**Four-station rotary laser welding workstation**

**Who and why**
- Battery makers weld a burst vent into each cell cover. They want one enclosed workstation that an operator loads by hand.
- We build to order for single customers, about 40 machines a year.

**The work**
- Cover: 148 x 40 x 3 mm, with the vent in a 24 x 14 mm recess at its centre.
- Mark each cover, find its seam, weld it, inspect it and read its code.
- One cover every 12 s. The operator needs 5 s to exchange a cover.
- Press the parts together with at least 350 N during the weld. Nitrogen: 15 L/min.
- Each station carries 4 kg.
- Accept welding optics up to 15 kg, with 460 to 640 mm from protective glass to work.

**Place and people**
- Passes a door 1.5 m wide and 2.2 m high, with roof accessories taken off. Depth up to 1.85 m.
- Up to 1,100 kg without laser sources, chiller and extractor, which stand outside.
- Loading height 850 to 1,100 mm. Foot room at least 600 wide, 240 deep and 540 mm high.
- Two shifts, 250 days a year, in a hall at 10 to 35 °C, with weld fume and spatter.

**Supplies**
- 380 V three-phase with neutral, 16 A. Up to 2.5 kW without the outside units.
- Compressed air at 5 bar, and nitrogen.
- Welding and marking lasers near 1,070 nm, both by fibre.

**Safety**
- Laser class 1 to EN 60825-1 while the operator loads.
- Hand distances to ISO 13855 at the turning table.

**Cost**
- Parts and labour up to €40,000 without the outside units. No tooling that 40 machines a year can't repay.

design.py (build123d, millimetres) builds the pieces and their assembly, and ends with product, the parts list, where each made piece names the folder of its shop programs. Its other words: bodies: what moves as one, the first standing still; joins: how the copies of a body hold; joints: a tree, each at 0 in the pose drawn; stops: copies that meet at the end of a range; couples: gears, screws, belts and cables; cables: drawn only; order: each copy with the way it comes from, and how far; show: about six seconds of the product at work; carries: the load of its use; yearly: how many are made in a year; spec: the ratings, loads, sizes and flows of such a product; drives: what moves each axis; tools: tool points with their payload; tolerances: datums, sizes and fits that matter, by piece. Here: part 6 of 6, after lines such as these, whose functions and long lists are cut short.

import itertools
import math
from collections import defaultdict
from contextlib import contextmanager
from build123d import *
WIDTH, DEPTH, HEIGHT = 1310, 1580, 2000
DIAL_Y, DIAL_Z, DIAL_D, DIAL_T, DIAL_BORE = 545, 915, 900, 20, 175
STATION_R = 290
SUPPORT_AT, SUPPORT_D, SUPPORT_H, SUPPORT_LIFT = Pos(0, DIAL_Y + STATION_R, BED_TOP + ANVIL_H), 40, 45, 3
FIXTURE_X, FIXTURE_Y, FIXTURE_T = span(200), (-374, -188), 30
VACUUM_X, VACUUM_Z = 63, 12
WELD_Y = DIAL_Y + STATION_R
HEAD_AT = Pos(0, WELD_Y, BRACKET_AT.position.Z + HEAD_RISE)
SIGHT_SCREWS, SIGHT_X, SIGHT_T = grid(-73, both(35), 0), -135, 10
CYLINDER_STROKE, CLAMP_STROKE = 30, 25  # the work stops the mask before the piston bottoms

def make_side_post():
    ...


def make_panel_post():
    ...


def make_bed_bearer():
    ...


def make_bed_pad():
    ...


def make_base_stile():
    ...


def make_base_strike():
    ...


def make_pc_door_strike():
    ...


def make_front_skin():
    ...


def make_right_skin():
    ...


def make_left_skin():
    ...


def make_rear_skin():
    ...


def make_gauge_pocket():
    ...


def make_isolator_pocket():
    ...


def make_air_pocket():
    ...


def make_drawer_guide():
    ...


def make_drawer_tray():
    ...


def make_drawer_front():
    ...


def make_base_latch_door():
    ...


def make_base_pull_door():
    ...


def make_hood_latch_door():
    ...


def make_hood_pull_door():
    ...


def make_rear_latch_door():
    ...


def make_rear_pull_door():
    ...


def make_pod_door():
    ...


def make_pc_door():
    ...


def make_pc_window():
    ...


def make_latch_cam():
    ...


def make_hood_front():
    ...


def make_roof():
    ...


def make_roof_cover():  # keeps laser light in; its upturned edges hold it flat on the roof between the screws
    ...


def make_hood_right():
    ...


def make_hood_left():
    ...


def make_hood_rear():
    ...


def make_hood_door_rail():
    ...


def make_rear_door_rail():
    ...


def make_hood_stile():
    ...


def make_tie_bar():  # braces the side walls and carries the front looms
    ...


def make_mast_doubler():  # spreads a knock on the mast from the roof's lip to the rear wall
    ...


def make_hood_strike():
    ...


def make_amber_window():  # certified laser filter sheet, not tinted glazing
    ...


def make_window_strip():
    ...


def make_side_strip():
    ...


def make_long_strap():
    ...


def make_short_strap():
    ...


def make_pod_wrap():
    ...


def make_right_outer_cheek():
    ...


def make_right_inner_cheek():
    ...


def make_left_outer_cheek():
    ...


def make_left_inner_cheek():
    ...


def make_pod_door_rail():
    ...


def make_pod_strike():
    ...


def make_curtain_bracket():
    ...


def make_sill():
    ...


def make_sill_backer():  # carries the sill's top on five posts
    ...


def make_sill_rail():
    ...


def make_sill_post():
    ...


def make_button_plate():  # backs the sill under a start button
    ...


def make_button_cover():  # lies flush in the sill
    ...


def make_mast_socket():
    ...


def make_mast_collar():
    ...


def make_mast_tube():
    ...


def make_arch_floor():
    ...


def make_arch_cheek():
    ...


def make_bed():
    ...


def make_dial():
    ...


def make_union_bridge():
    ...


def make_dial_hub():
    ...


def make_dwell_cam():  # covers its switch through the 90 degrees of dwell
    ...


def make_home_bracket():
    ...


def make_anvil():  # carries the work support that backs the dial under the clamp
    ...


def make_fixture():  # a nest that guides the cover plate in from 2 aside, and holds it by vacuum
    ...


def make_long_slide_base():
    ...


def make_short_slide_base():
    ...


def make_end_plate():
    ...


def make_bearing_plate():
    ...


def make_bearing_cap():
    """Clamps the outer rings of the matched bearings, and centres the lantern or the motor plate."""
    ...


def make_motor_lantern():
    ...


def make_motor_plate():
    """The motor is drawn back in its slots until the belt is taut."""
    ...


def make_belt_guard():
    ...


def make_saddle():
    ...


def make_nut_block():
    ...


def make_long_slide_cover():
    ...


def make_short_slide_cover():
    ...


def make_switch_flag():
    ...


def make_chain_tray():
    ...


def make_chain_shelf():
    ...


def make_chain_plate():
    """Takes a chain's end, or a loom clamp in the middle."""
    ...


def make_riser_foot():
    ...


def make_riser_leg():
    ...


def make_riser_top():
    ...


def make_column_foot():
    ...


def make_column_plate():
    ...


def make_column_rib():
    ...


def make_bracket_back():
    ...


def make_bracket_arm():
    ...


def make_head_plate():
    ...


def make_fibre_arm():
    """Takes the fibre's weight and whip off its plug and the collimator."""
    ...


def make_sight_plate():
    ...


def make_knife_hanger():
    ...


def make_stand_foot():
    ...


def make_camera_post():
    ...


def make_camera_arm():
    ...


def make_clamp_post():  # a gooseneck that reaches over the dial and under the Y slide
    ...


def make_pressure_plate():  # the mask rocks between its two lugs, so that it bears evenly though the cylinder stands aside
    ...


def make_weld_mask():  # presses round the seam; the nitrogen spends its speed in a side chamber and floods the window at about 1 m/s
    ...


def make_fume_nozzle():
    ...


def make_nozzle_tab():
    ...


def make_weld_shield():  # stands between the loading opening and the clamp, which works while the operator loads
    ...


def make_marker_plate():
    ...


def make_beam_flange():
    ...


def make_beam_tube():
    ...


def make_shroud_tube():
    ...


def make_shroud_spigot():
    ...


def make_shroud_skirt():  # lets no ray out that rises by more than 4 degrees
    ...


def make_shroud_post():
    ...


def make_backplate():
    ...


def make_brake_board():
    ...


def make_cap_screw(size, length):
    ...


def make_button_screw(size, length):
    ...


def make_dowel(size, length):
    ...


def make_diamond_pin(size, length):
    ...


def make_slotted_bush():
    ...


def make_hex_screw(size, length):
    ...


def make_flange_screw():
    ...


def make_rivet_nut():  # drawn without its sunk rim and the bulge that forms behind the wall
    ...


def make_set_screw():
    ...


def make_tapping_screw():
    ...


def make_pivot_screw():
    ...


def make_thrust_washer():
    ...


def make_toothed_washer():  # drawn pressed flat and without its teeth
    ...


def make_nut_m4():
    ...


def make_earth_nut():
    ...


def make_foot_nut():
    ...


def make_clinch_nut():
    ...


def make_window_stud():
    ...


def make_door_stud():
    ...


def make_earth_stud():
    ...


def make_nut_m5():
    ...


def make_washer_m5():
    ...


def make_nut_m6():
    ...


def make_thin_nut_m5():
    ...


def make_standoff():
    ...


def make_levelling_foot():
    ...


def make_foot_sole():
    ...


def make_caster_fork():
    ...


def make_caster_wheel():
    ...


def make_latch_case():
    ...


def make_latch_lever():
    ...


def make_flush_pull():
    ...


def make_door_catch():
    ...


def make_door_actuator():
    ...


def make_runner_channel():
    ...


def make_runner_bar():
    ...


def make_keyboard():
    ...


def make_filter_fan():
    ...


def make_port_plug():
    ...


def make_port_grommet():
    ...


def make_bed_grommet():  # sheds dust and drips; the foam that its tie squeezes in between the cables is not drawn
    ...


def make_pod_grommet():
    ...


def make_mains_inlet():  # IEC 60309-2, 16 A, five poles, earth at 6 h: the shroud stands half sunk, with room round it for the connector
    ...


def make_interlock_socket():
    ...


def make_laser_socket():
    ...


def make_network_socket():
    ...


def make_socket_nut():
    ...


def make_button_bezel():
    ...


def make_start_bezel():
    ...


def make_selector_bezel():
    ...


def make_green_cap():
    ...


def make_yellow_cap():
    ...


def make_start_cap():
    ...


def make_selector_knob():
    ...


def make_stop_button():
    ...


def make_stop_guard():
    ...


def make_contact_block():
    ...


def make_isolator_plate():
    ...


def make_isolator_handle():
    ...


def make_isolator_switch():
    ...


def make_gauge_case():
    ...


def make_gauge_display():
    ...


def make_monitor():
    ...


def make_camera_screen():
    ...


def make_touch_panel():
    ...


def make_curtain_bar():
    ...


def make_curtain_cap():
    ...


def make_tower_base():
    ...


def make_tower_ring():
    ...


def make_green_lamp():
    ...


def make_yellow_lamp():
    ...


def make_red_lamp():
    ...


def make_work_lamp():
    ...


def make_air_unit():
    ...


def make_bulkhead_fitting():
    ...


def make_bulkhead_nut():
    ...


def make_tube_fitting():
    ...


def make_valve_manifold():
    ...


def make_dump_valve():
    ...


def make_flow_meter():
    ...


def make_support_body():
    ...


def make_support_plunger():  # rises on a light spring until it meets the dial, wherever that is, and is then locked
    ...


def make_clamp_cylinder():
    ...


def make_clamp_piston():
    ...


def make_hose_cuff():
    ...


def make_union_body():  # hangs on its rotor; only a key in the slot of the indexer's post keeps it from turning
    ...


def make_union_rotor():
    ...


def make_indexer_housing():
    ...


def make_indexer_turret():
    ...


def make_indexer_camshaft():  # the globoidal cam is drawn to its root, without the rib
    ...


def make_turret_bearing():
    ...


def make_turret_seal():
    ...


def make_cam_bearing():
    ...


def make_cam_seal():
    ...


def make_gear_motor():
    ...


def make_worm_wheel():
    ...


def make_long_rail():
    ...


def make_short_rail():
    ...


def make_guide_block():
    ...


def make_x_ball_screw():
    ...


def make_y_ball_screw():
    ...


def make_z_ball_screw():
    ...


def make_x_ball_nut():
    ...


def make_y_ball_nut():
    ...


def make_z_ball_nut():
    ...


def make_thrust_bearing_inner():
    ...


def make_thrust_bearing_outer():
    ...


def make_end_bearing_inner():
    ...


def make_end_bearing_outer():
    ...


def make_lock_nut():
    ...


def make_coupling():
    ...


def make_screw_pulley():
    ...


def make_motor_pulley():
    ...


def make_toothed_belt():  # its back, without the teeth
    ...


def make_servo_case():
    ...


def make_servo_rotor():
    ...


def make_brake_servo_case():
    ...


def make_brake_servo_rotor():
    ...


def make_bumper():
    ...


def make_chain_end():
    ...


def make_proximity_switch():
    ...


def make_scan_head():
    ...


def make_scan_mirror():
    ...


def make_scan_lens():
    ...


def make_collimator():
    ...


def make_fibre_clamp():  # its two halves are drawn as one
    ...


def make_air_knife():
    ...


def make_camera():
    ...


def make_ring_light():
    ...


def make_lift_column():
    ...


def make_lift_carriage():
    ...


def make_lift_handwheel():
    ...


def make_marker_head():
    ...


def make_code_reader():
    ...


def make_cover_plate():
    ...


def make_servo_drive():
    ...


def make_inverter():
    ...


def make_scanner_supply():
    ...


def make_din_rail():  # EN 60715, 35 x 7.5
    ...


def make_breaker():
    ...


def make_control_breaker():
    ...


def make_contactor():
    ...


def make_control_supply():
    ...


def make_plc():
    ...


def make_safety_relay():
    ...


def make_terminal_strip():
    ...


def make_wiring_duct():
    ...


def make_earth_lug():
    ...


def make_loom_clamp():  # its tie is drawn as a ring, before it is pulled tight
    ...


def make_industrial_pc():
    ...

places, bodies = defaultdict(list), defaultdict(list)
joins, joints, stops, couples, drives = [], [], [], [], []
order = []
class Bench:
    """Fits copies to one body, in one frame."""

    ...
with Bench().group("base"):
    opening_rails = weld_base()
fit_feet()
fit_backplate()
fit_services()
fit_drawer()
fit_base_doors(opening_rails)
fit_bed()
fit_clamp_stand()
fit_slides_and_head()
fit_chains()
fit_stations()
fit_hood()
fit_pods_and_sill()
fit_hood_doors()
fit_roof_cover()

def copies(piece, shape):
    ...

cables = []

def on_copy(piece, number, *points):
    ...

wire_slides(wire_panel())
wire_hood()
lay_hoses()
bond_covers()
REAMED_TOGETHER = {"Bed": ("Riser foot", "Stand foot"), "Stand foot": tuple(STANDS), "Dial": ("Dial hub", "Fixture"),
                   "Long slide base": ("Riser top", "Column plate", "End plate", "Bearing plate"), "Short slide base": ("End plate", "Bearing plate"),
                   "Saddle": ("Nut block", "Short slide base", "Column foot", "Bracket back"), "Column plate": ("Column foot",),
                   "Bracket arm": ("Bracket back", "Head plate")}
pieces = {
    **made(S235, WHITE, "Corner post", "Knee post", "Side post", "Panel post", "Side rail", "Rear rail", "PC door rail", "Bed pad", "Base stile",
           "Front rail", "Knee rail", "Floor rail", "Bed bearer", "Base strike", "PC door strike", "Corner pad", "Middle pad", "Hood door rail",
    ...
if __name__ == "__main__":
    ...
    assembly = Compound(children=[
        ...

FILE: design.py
        *copies("Drawer guide", make_drawer_guide()),  # Drawer guide
        *copies("PC door strike", make_pc_door_strike()),  # PC door strike
        *copies("Side post", make_side_post()),  # Side post
        *copies("Panel post", make_panel_post()),  # Panel post
        *copies("Base strike", make_base_strike()),  # Base strike
        *copies("Base stile", make_base_stile()),  # Base stile
        *copies("Bed bearer", make_bed_bearer()),  # Bed bearer
        *copies("Bed pad", make_bed_pad()),  # Bed pad
        *copies("Front skin", make_front_skin()),  # Front skin
        *copies("Rear skin", make_rear_skin()),  # Rear skin
        *copies("Left skin", make_left_skin()),  # Left skin
        *copies("Right skin", make_right_skin()),  # Right skin
        *copies("Gauge pocket", make_gauge_pocket()),  # Gauge pocket
        *copies("Isolator pocket", make_isolator_pocket()),  # Isolator pocket
        *copies("Air pocket", make_air_pocket()),  # Air pocket
        *copies("Caster fork", make_caster_fork()),  # Caster fork
        *copies("Caster wheel", make_caster_wheel()),  # Caster wheel
        *copies("Cap screw M8x16", make_cap_screw(8, 16)),  # Cap screw M8x16
        *copies("Levelling foot", make_levelling_foot()),  # Levelling foot
        *copies("Foot sole", make_foot_sole()),  # Foot sole
        *copies("Foot nut", make_foot_nut()),  # Foot nut
        *copies("Rivet nut", make_rivet_nut()),  # Rivet nut
        *copies("Backplate", make_backplate()),  # Backplate
        *copies("Standoff", make_standoff()),  # Standoff
        *copies("Earth stud", make_earth_stud()),  # Earth stud
        *copies("Servo drive", make_servo_drive()),  # Servo drive
        *copies("Cap screw M4x8", make_cap_screw(4, 8)),  # Cap screw M4x8
        *copies("Inverter", make_inverter()),  # Inverter
        *copies("Scanner supply", make_scanner_supply()),  # Scanner supply
        *copies("Brake board", make_brake_board()),  # Brake board
        *copies("Cap screw M3x8", make_cap_screw(3, 8)),  # Cap screw M3x8
        *copies("Wiring duct", make_wiring_duct()),  # Wiring duct
        *copies("Button screw M4x6", make_button_screw(4, 6)),  # Button screw M4x6
        *copies("Toothed washer", make_toothed_washer()),  # Toothed washer
        *copies("Earth lug", make_earth_lug()),  # Earth lug
        *copies("Nut M6", make_nut_m6()),  # Nut M6
        *copies("DIN rail", make_din_rail()),  # DIN rail
        *copies("Breaker", make_breaker()),  # Breaker
        *copies("Control breaker", make_control_breaker()),  # Control breaker
        *copies("Contactor", make_contactor()),  # Contactor
        *copies("Control supply", make_control_supply()),  # Control supply
        *copies("Safety relay", make_safety_relay()),  # Safety relay
        *copies("PLC", make_plc()),  # PLC
        *copies("Terminal strip", make_terminal_strip()),  # Terminal strip
        *copies("Flange screw", make_flange_screw()),  # Flange screw
        *copies("Filter fan", make_filter_fan()),  # Filter fan
        *copies("Gauge case", make_gauge_case()),  # Gauge case
        *copies("Gauge display", make_gauge_display()),  # Gauge display
        *copies("Isolator plate", make_isolator_plate()),  # Isolator plate
        *copies("Isolator handle", make_isolator_handle()),  # Isolator handle
        *copies("Isolator switch", make_isolator_switch()),  # Isolator switch
        *copies("Air unit", make_air_unit()),  # Air unit
        *copies("Cap screw M5x10", make_cap_screw(5, 10)),  # Cap screw M5x10
        *copies("Bulkhead fitting", make_bulkhead_fitting()),  # Bulkhead fitting
        *copies("Bulkhead nut", make_bulkhead_nut()),  # Bulkhead nut
        *copies("Interlock socket", make_interlock_socket()),  # Interlock socket
        *copies("Network socket", make_network_socket()),  # Network socket
        *copies("Laser socket", make_laser_socket()),  # Laser socket
        *copies("Mains inlet", make_mains_inlet()),  # Mains inlet
        *copies("Button screw M4x12", make_button_screw(4, 12)),  # Button screw M4x12
        *copies("Socket nut", make_socket_nut()),  # Socket nut
        *copies("Nut M4", make_nut_m4()),  # Nut M4
        *copies("Industrial PC", make_industrial_pc()),  # Industrial PC
        *copies("Tapping screw", make_tapping_screw()),  # Tapping screw
        *copies("Dump valve", make_dump_valve()),  # Dump valve
        *copies("Valve manifold", make_valve_manifold()),  # Valve manifold
        *copies("Runner channel", make_runner_channel()),  # Runner channel
        *copies("Runner bar", make_runner_bar()),  # Runner bar
        *copies("Drawer tray", make_drawer_tray()),  # Drawer tray
        *copies("Drawer front", make_drawer_front()),  # Drawer front
        *copies("Button screw M4x8", make_button_screw(4, 8)),  # Button screw M4x8
        *copies("Flush pull", make_flush_pull()),  # Flush pull
        *copies("Keyboard", make_keyboard()),  # Keyboard
        *copies("Door catch", make_door_catch()),  # Door catch
        *copies("Cap screw M3x20", make_cap_screw(3, 20)),  # Cap screw M3x20
        *copies("Thrust washer", make_thrust_washer()),  # Thrust washer
        *copies("Base pull door", make_base_pull_door()),  # Base pull door
        *copies("Door stud", make_door_stud()),  # Door stud
        *copies("Earth nut", make_earth_nut()),  # Earth nut
        *copies("Door actuator", make_door_actuator()),  # Door actuator
        *copies("Pivot screw", make_pivot_screw()),  # Pivot screw
        *copies("Base latch door", make_base_latch_door()),  # Base latch door
        *copies("Latch case", make_latch_case()),  # Latch case
        *copies("Latch lever", make_latch_lever()),  # Latch lever
        *copies("Latch cam", make_latch_cam()),  # Latch cam
        *copies("PC door", make_pc_door()),  # PC door
        *copies("PC window", make_pc_window()),  # PC window
        *copies("Bed", make_bed()),  # Bed
        *copies("Slotted bush", make_slotted_bush()),  # Slotted bush
        *copies("Anvil", make_anvil()),  # Anvil
        *copies("Cap screw M10x35", make_cap_screw(10, 35)),  # Cap screw M10x35
        *copies("Sill post", make_sill_post()),  # Sill post
        *copies("Cap screw M6x30", make_cap_screw(6, 30)),  # Cap screw M6x30
        *copies("Indexer housing", make_indexer_housing()),  # Indexer housing
        *copies("Indexer turret", make_indexer_turret()),  # Indexer turret
        *copies("Indexer camshaft", make_indexer_camshaft()),  # Indexer camshaft
        *copies("Turret bearing", make_turret_bearing()),  # Turret bearing
        *copies("Turret seal", make_turret_seal()),  # Turret seal
        *copies("Cam seal", make_cam_seal()),  # Cam seal
        *copies("Cam bearing", make_cam_bearing()),  # Cam bearing
        *copies("Gear motor", make_gear_motor()),  # Gear motor
        *copies("Worm wheel", make_worm_wheel()),  # Worm wheel
        *copies("Hex screw M8x20", make_hex_screw(8, 20)),  # Hex screw M8x20
        *copies("Proximity switch", make_proximity_switch()),  # Proximity switch
        *copies("Cap screw M3x10", make_cap_screw(3, 10)),  # Cap screw M3x10
        *copies("Dwell cam", make_dwell_cam()),  # Dwell cam
        *copies("Cap screw M5x12", make_cap_screw(5, 12)),  # Cap screw M5x12
        *copies("Dowel 8x24", make_dowel(8, 24)),  # Dowel 8x24
        *copies("Diamond pin 8x24", make_diamond_pin(8, 24)),  # Diamond pin 8x24
        *copies("Cap screw M12x35", make_cap_screw(12, 35)),  # Cap screw M12x35
        *copies("Sill rail", make_sill_rail()),  # Sill rail
        *copies("Cap screw M8x35", make_cap_screw(8, 35)),  # Cap screw M8x35
        *copies("Cap screw M8x30", make_cap_screw(8, 30)),  # Cap screw M8x30
        *copies("Bed grommet", make_bed_grommet()),  # Bed grommet
        *copies("Support body", make_support_body()),  # Support body
        *copies("Support plunger", make_support_plunger()),  # Support plunger
        *copies("Home bracket", make_home_bracket()),  # Home bracket
        *copies("Cap screw M4x12", make_cap_screw(4, 12)),  # Cap screw M4x12
        *copies("Camera post", make_camera_post()),  # Camera post
        *copies("Dowel 6x20", make_dowel(6, 20)),  # Dowel 6x20
        *copies("Diamond pin 6x20", make_diamond_pin(6, 20)),  # Diamond pin 6x20
        *copies("Stand foot", make_stand_foot()),  # Stand foot
        *copies("Cap screw M8x20", make_cap_screw(8, 20)),  # Cap screw M8x20
        *copies("Dial hub", make_dial_hub()),  # Dial hub
        *copies("Cap screw M8x25", make_cap_screw(8, 25)),  # Cap screw M8x25
        *copies("Dial", make_dial()),  # Dial
        *copies("Cap screw M10x25", make_cap_screw(10, 25)),  # Cap screw M10x25
        *copies("Union body", make_union_body()),  # Union body
        *copies("Union rotor", make_union_rotor()),  # Union rotor
        *copies("Union bridge", make_union_bridge()),  # Union bridge
        *copies("Cap screw M5x16", make_cap_screw(5, 16)),  # Cap screw M5x16
        *copies("Cap screw M6x16", make_cap_screw(6, 16)),  # Cap screw M6x16
        *copies("Fixture", make_fixture()),  # Fixture
        *copies("Cap screw M6x40", make_cap_screw(6, 40)),  # Cap screw M6x40
        *copies("Tube fitting", make_tube_fitting()),  # Tube fitting
        *copies("Cover plate", make_cover_plate()),  # Cover plate
        *copies("Clamp post", make_clamp_post()),  # Clamp post
        *copies("Flow meter", make_flow_meter()),  # Flow meter
        *copies("Cap screw M4x35", make_cap_screw(4, 35)),  # Cap screw M4x35
        *copies("Riser foot", make_riser_foot()),  # Riser foot
        *copies("Riser leg", make_riser_leg()),  # Riser leg
        *copies("Riser top", make_riser_top()),  # Riser top
        *copies("Long slide base", make_long_slide_base()),  # Long slide base
        *copies("End plate", make_end_plate()),  # End plate
        *copies("Cap screw M6x25", make_cap_screw(6, 25)),  # Cap screw M6x25
        *copies("Bumper", make_bumper()),  # Bumper
        *copies("Long rail", make_long_rail()),  # Long rail
        *copies("Cap screw M4x20", make_cap_screw(4, 20)),  # Cap screw M4x20
        *copies("Guide block", make_guide_block()),  # Guide block
        *copies("X ball screw", make_x_ball_screw()),  # X ball screw
        *copies("X ball nut", make_x_ball_nut()),  # X ball nut
        *copies("Nut block", make_nut_block()),  # Nut block
        *copies("Cap screw M5x20", make_cap_screw(5, 20)),  # Cap screw M5x20
        *copies("End bearing outer", make_end_bearing_outer()),  # End bearing outer
        *copies("End bearing inner", make_end_bearing_inner()),  # End bearing inner
        *copies("Bearing plate", make_bearing_plate()),  # Bearing plate
        *copies("Thrust bearing outer", make_thrust_bearing_outer()),  # Thrust bearing outer
        *copies("Thrust bearing inner", make_thrust_bearing_inner()),  # Thrust bearing inner
        *copies("Lock nut", make_lock_nut()),  # Lock nut
        *copies("Bearing cap", make_bearing_cap()),  # Bearing cap
        *copies("Cap screw M4x16", make_cap_screw(4, 16)),  # Cap screw M4x16
        *copies("Motor lantern", make_motor_lantern()),  # Motor lantern
        *copies("Coupling", make_coupling()),  # Coupling
        *copies("Servo case", make_servo_case()),  # Servo case
        *copies("Servo rotor", make_servo_rotor()),  # Servo rotor
        *copies("Cap screw M5x80", make_cap_screw(5, 80)),  # Cap screw M5x80
        *copies("Saddle", make_saddle()),  # Saddle
        *copies("Switch flag", make_switch_flag()),  # Switch flag
        *copies("Long slide cover", make_long_slide_cover()),  # Long slide cover
        *copies("Short slide base", make_short_slide_base()),  # Short slide base
        *copies("Short rail", make_short_rail()),  # Short rail
        *copies("Y ball screw", make_y_ball_screw()),  # Y ball screw
        *copies("Y ball nut", make_y_ball_nut()),  # Y ball nut
        *copies("Motor plate", make_motor_plate()),  # Motor plate
        *copies("Cap screw M5x25", make_cap_screw(5, 25)),  # Cap screw M5x25
        *copies("Washer M5", make_washer_m5()),  # Washer M5
        *copies("Nut M5", make_nut_m5()),  # Nut M5
        *copies("Screw pulley", make_screw_pulley()),  # Screw pulley
        *copies("Motor pulley", make_motor_pulley()),  # Motor pulley
        *copies("Toothed belt", make_toothed_belt()),  # Toothed belt
        *copies("Belt guard", make_belt_guard()),  # Belt guard
        *copies("Short slide cover", make_short_slide_cover()),  # Short slide cover
        *copies("Column plate", make_column_plate()),  # Column plate
        *copies("Column rib", make_column_rib()),  # Column rib
        *copies("Column foot", make_column_foot()),  # Column foot
        *copies("Z ball screw", make_z_ball_screw()),  # Z ball screw
        *copies("Z ball nut", make_z_ball_nut()),  # Z ball nut
        *copies("Brake servo case", make_brake_servo_case()),  # Brake servo case
        *copies("Brake servo rotor", make_brake_servo_rotor()),  # Brake servo rotor
        *copies("Bracket back", make_bracket_back()),  # Bracket back
        *copies("Bracket arm", make_bracket_arm()),  # Bracket arm
        *copies("Cap screw M6x20", make_cap_screw(6, 20)),  # Cap screw M6x20
        *copies("Head plate", make_head_plate()),  # Head plate
        *copies("Scan head", make_scan_head()),  # Scan head
        *copies("Scan mirror", make_scan_mirror()),  # Scan mirror
        *copies("Scan lens", make_scan_lens()),  # Scan lens
        *copies("Collimator", make_collimator()),  # Collimator
        *copies("Sight plate", make_sight_plate()),  # Sight plate
        *copies("Camera", make_camera()),  # Camera
        *copies("Cap screw M3x12", make_cap_screw(3, 12)),  # Cap screw M3x12
        *copies("Ring light", make_ring_light()),  # Ring light
        *copies("Knife hanger", make_knife_hanger()),  # Knife hanger
        *copies("Air knife", make_air_knife()),  # Air knife
        *copies("Fibre arm", make_fibre_arm()),  # Fibre arm
        *copies("Fibre clamp", make_fibre_clamp()),  # Fibre clamp
        *copies("Chain tray", make_chain_tray()),  # Chain tray
        *copies("Chain shelf", make_chain_shelf()),  # Chain shelf
        *copies("Chain plate", make_chain_plate()),  # Chain plate
        *copies("Loom clamp", make_loom_clamp()),  # Loom clamp
        *copies("Chain end", make_chain_end()),  # Chain end
        *copies("Clamp cylinder", make_clamp_cylinder()),  # Clamp cylinder
        *copies("Clamp piston", make_clamp_piston()),  # Clamp piston
        *copies("Pressure plate", make_pressure_plate()),  # Pressure plate
        *copies("Weld mask", make_weld_mask()),  # Weld mask
        *copies("Dowel 6x24", make_dowel(6, 24)),  # Dowel 6x24
        *copies("Nozzle tab", make_nozzle_tab()),  # Nozzle tab
        *copies("Fume nozzle", make_fume_nozzle()),  # Fume nozzle
        *copies("Hose cuff", make_hose_cuff()),  # Hose cuff
        *copies("Weld shield", make_weld_shield()),  # Weld shield
        *copies("Code reader", make_code_reader()),  # Code reader
        *copies("Camera arm", make_camera_arm()),  # Camera arm
        *copies("Shroud post", make_shroud_post()),  # Shroud post
        *copies("Shroud skirt", make_shroud_skirt()),  # Shroud skirt
        *copies("Shroud tube", make_shroud_tube()),  # Shroud tube
        *copies("Shroud spigot", make_shroud_spigot()),  # Shroud spigot
        *copies("Lift column", make_lift_column()),  # Lift column
        *copies("Lift carriage", make_lift_carriage()),  # Lift carriage
        *copies("Lift handwheel", make_lift_handwheel()),  # Lift handwheel
        *copies("Marker plate", make_marker_plate()),  # Marker plate
        *copies("Marker head", make_marker_head()),  # Marker head
        *copies("Beam flange", make_beam_flange()),  # Beam flange
        *copies("Beam tube", make_beam_tube()),  # Beam tube
        *copies("Curtain bracket", make_curtain_bracket()),  # Curtain bracket
        *copies("Curtain bar", make_curtain_bar()),  # Curtain bar
        *copies("Curtain cap", make_curtain_cap()),  # Curtain cap
        *copies("Hood front", make_hood_front()),  # Hood front
        *copies("Window stud", make_window_stud()),  # Window stud
        *copies("Hood left", make_hood_left()),  # Hood left
        *copies("Hood right", make_hood_right()),  # Hood right
        *copies("Tie bar", make_tie_bar()),  # Tie bar
        *copies("Hood rear", make_hood_rear()),  # Hood rear
        *copies("Mast doubler", make_mast_doubler()),  # Mast doubler
        *copies("Roof", make_roof()),  # Roof
        *copies("Hood door rail", make_hood_door_rail()),  # Hood door rail
        *copies("Hood stile", make_hood_stile()),  # Hood stile
        *copies("Hood strike", make_hood_strike()),  # Hood strike
        *copies("Rear door rail", make_rear_door_rail()),  # Rear door rail
        *copies("Amber window", make_amber_window()),  # Amber window
        *copies("Window strip", make_window_strip()),  # Window strip
        *copies("Side strip", make_side_strip()),  # Side strip
        *copies("Monitor", make_monitor()),  # Monitor
        *copies("Long strap", make_long_strap()),  # Long strap
        *copies("Hex screw M5x50", make_hex_screw(5, 50)),  # Hex screw M5x50
        *copies("Thin nut M5", make_thin_nut_m5()),  # Thin nut M5
        *copies("Camera screen", make_camera_screen()),  # Camera screen
        *copies("Short strap", make_short_strap()),  # Short strap
        *copies("Touch panel", make_touch_panel()),  # Touch panel
        *copies("Work lamp", make_work_lamp()),  # Work lamp
        *copies("Pod grommet", make_pod_grommet()),  # Pod grommet
        *copies("Port plug", make_port_plug()),  # Port plug
        *copies("Port grommet", make_port_grommet()),  # Port grommet
        *copies("Tower ring", make_tower_ring()),  # Tower ring
        *copies("Green lamp", make_green_lamp()),  # Green lamp
        *copies("Yellow lamp", make_yellow_lamp()),  # Yellow lamp
        *copies("Red lamp", make_red_lamp()),  # Red lamp
        *copies("Tower base", make_tower_base()),  # Tower base
        *copies("Mast socket", make_mast_socket()),  # Mast socket
        *copies("Mast tube", make_mast_tube()),  # Mast tube
        *copies("Arch floor", make_arch_floor()),  # Arch floor
        *copies("Arch cheek", make_arch_cheek()),  # Arch cheek
        *copies("Mast collar", make_mast_collar()),  # Mast collar
        *copies("Set screw", make_set_screw()),  # Set screw
        *copies("Left outer cheek", make_left_outer_cheek()),  # Left outer cheek
        *copies("Clinch nut", make_clinch_nut()),  # Clinch nut
        *copies("Pod door rail", make_pod_door_rail()),  # Pod door rail
        *copies("Pod strike", make_pod_strike()),  # Pod strike
        *copies("Pod wrap", make_pod_wrap()),  # Pod wrap
        *copies("Left inner cheek", make_left_inner_cheek()),  # Left inner cheek
        *copies("Button bezel", make_button_bezel()),  # Button bezel
        *copies("Yellow cap", make_yellow_cap()),  # Yellow cap
        *copies("Contact block", make_contact_block()),  # Contact block
        *copies("Selector bezel", make_selector_bezel()),  # Selector bezel
        *copies("Selector knob", make_selector_knob()),  # Selector knob
        *copies("Green cap", make_green_cap()),  # Green cap
        *copies("Pod door", make_pod_door()),  # Pod door
        *copies("Cap screw M5x8", make_cap_screw(5, 8)),  # Cap screw M5x8
        *copies("Right outer cheek", make_right_outer_cheek()),  # Right outer cheek
        *copies("Right inner cheek", make_right_inner_cheek()),  # Right inner cheek
        *copies("Stop guard", make_stop_guard()),  # Stop guard
        *copies("Stop button", make_stop_button()),  # Stop button
        *copies("Sill", make_sill()),  # Sill
        *copies("Button plate", make_button_plate()),  # Button plate
        *copies("Sill backer", make_sill_backer()),  # Sill backer
        *copies("Button cover", make_button_cover()),  # Button cover
        *copies("Button screw M3x6", make_button_screw(3, 6)),  # Button screw M3x6
        *copies("Start bezel", make_start_bezel()),  # Start bezel
        *copies("Start cap", make_start_cap()),  # Start cap
        *copies("Button screw M6x16", make_button_screw(6, 16)),  # Button screw M6x16
        *copies("Hood pull door", make_hood_pull_door()),  # Hood pull door
        *copies("Hood latch door", make_hood_latch_door()),  # Hood latch door
        *copies("Rear pull door", make_rear_pull_door()),  # Rear pull door
        *copies("Rear latch door", make_rear_latch_door()),  # Rear latch door
        *copies("Roof cover", make_roof_cover()),  # Roof cover
    ])

product = {
    "name": "Four-station rotary laser welding workstation",
    "yearly": 40,
    "pieces": pieces,
    "bodies": dict(bodies),
    # "press" on clinch nuts, studs and standoffs means that the sheet flows into their groove, which is not drawn
    # Screws on the slides, the head, the clamp and the dial are set with medium thread locker.
    "joins": joins,
    "tolerances": {"together": [[piece, mate] for piece, mates in REAMED_TOGETHER.items() for mate in mates]},
    "joints": joints,
    "stops": stops,
    "couples": couples,
    "drives": drives,
    "tools": [{"on": "Head plate-1", "at": Bench(HEAD_AT).point(0, 0, -80), "payload_kg": 15},
              {"on": "Fixture-2", "at": [0, WELD_Y, DIAL_Z + DIAL_T + FIXTURE_T], "payload_kg": 4}],
    # Rails
    #   380 V, three-phase and neutral, 16 A: rear inlet, isolator and breaker, both with a fourth pole for the neutral.
    #   Neutral: from the breaker's fourth pole to the control breaker's second and, past the contactors, to each servo drive.
    #   Drive power, 16 A: breaker, two contactors in series, then the inverter (380 V, 2.5 A) and a servo drive on each phase (220 V, 9 A peak).
    #   220 V, 6 A (3 A used): control breaker to the PC, the 24 V supply and the scanner supply.
    #   24 V, 10 A (7.5 A used): control supply to the terminal strip, whose 2 A fuses feed the field leads, to PLC, safety relay, brake board
    #   and the servo drives' logic, which so keep their position while the contactors are open.
    #   2 x 15 V, 5 A: scanner supply to the scan head and the marker head.
    #   Earth: inlet to its own stud on the backplate, by the rail to the earth terminals, and on to frame, bed, hood and 13 doors.
    #   Motors are earthed by the fourth core of their cables; the pods hold 24 V only.
    # Users
    #   X, Y and Z motors (2.8 A, 8.4 A peak) and encoders: servo drives 1 to 3, by an orange 4 x 0.75 and a violet cable each.
    #   Dial motor (1.5 A): inverter, orange 4 x 1.5. Z brake (0.3 A) and dial brake (0.8 A): brake board, grey 2 x 0.5,
    #   released by servo drive 3 and by the inverter's brake output, which runs through the safety relay.
    #   Galvanometers: the heads' own amplifiers, violet cables from the PC's two scanner cards.
    #   Welding and marking laser: gate, power and pulse lines from the same cards, by a violet cable to a rear laser socket each,
    #   and a two-channel enable from the safety relay to a rear interlock socket each.
    #   Nine slide switches: home and limit inputs of their own servo drives. Dwell and home switch of the dial, clamp and support switches:
    #   PLC inputs; the dial turns only with clamp and support drawn back. Valves: PLC outputs. Grey leads.
    #   Pod buttons, selectors, pressure switches, signal tower, lamp and fan: grey leads to the terminal strip, and on to the PLC.
    #   Stop button and door contacts (in series on the terminal strip): two channels each to the safety relay, which takes the torque off
    #   all four drives, and drops both contactors, both brakes, both lasers' enables and the dump valve, which vents clamp and support.
    #   Light curtain and two-hand start (held while the dial turns): two channels each to the relay's second zone, which takes the torque off
    #   the inverter and drops the dial brake, nothing else: loading opens no contactor and stops no weld.
    #   Screens, cameras with their ring lights, and reader: a grey 24 V lead from the terminal strip, and a violet one from PC or PLC.
    "cables": cables,
    "order": order,
    "carries": [{"on": ["Fixture-2"], "newtons": 430}],  # clamp and work
    "show": [
        {"move": {"dial": 90, "x": SIGHT_X, "y": -80, "z": -110}, "seconds": 1.1},
        {"move": {"support": SUPPORT_LIFT}, "seconds": 0.1},
        {"move": {"clamp": CLAMP_STROKE, "y": 0, "z": -200}, "seconds": 0.9},  # the head's camera finds the seam
        {"move": {"x": 0}, "seconds": 0.6},
        *[{"move": {"x mirror": a, "y mirror": b}, "light": True, "seconds": 0.17}  # once round the vent at about 80 mm/s
          for a, b in ((0.75, 0), (0, 0.45), (-0.75, 0), (0, -0.45), (0.75, 0))],
        {"move": {"clamp": 0, "support": 0, "x mirror": 8, "y mirror": 8, "x": 120, "y": 80, "z": -100}, "seconds": 1},  # the mirrors park
        {"move": {"dial": 180, "x mirror": 0, "y mirror": 0, "x": 0, "y": 0, "z": 0}, "seconds": 1},
        {"move": {"right hood latch door latch": 90}, "seconds": 0.2},  # the doors open only at rest
        {"move": {"right hood latch door": 115}, "seconds": 0.6},
        {"move": {"right hood pull door": 130}, "seconds": 0.6},
    ],
    "spec": {
        "grams": 970000,
        "size": [WIDTH, DEPTH, None],  # the body, without feet and buttons
        "volts": 380,
        "watts": 2500,  # without laser, chiller and extractor
        "work": [{"drive": "clamp", "by": "fluid", "out": "clamp", "travel": CLAMP_STROKE, "newtons": 350, "rated": 400}],
        # The flow meter is set to 15 L/min.
        "flows": [{"of": "nitrogen", "bar": 2, "bore": 2, "in": list(on_copy("Tube fitting", 3, (0, 0, 16))[0]), "out": list(on_copy("Tube fitting", 3, (0, 0, -13))[0])},
                  {"of": "air", "bar": 0.8, "bore": 2, "in": list(on_copy("Fixture", 2, (VACUUM_X, -STATION_R, VACUUM_Z + 8))[0]),
                   "out": list(on_copy("Tube fitting", 2, (0, 0, 16))[0])}],
    },
}
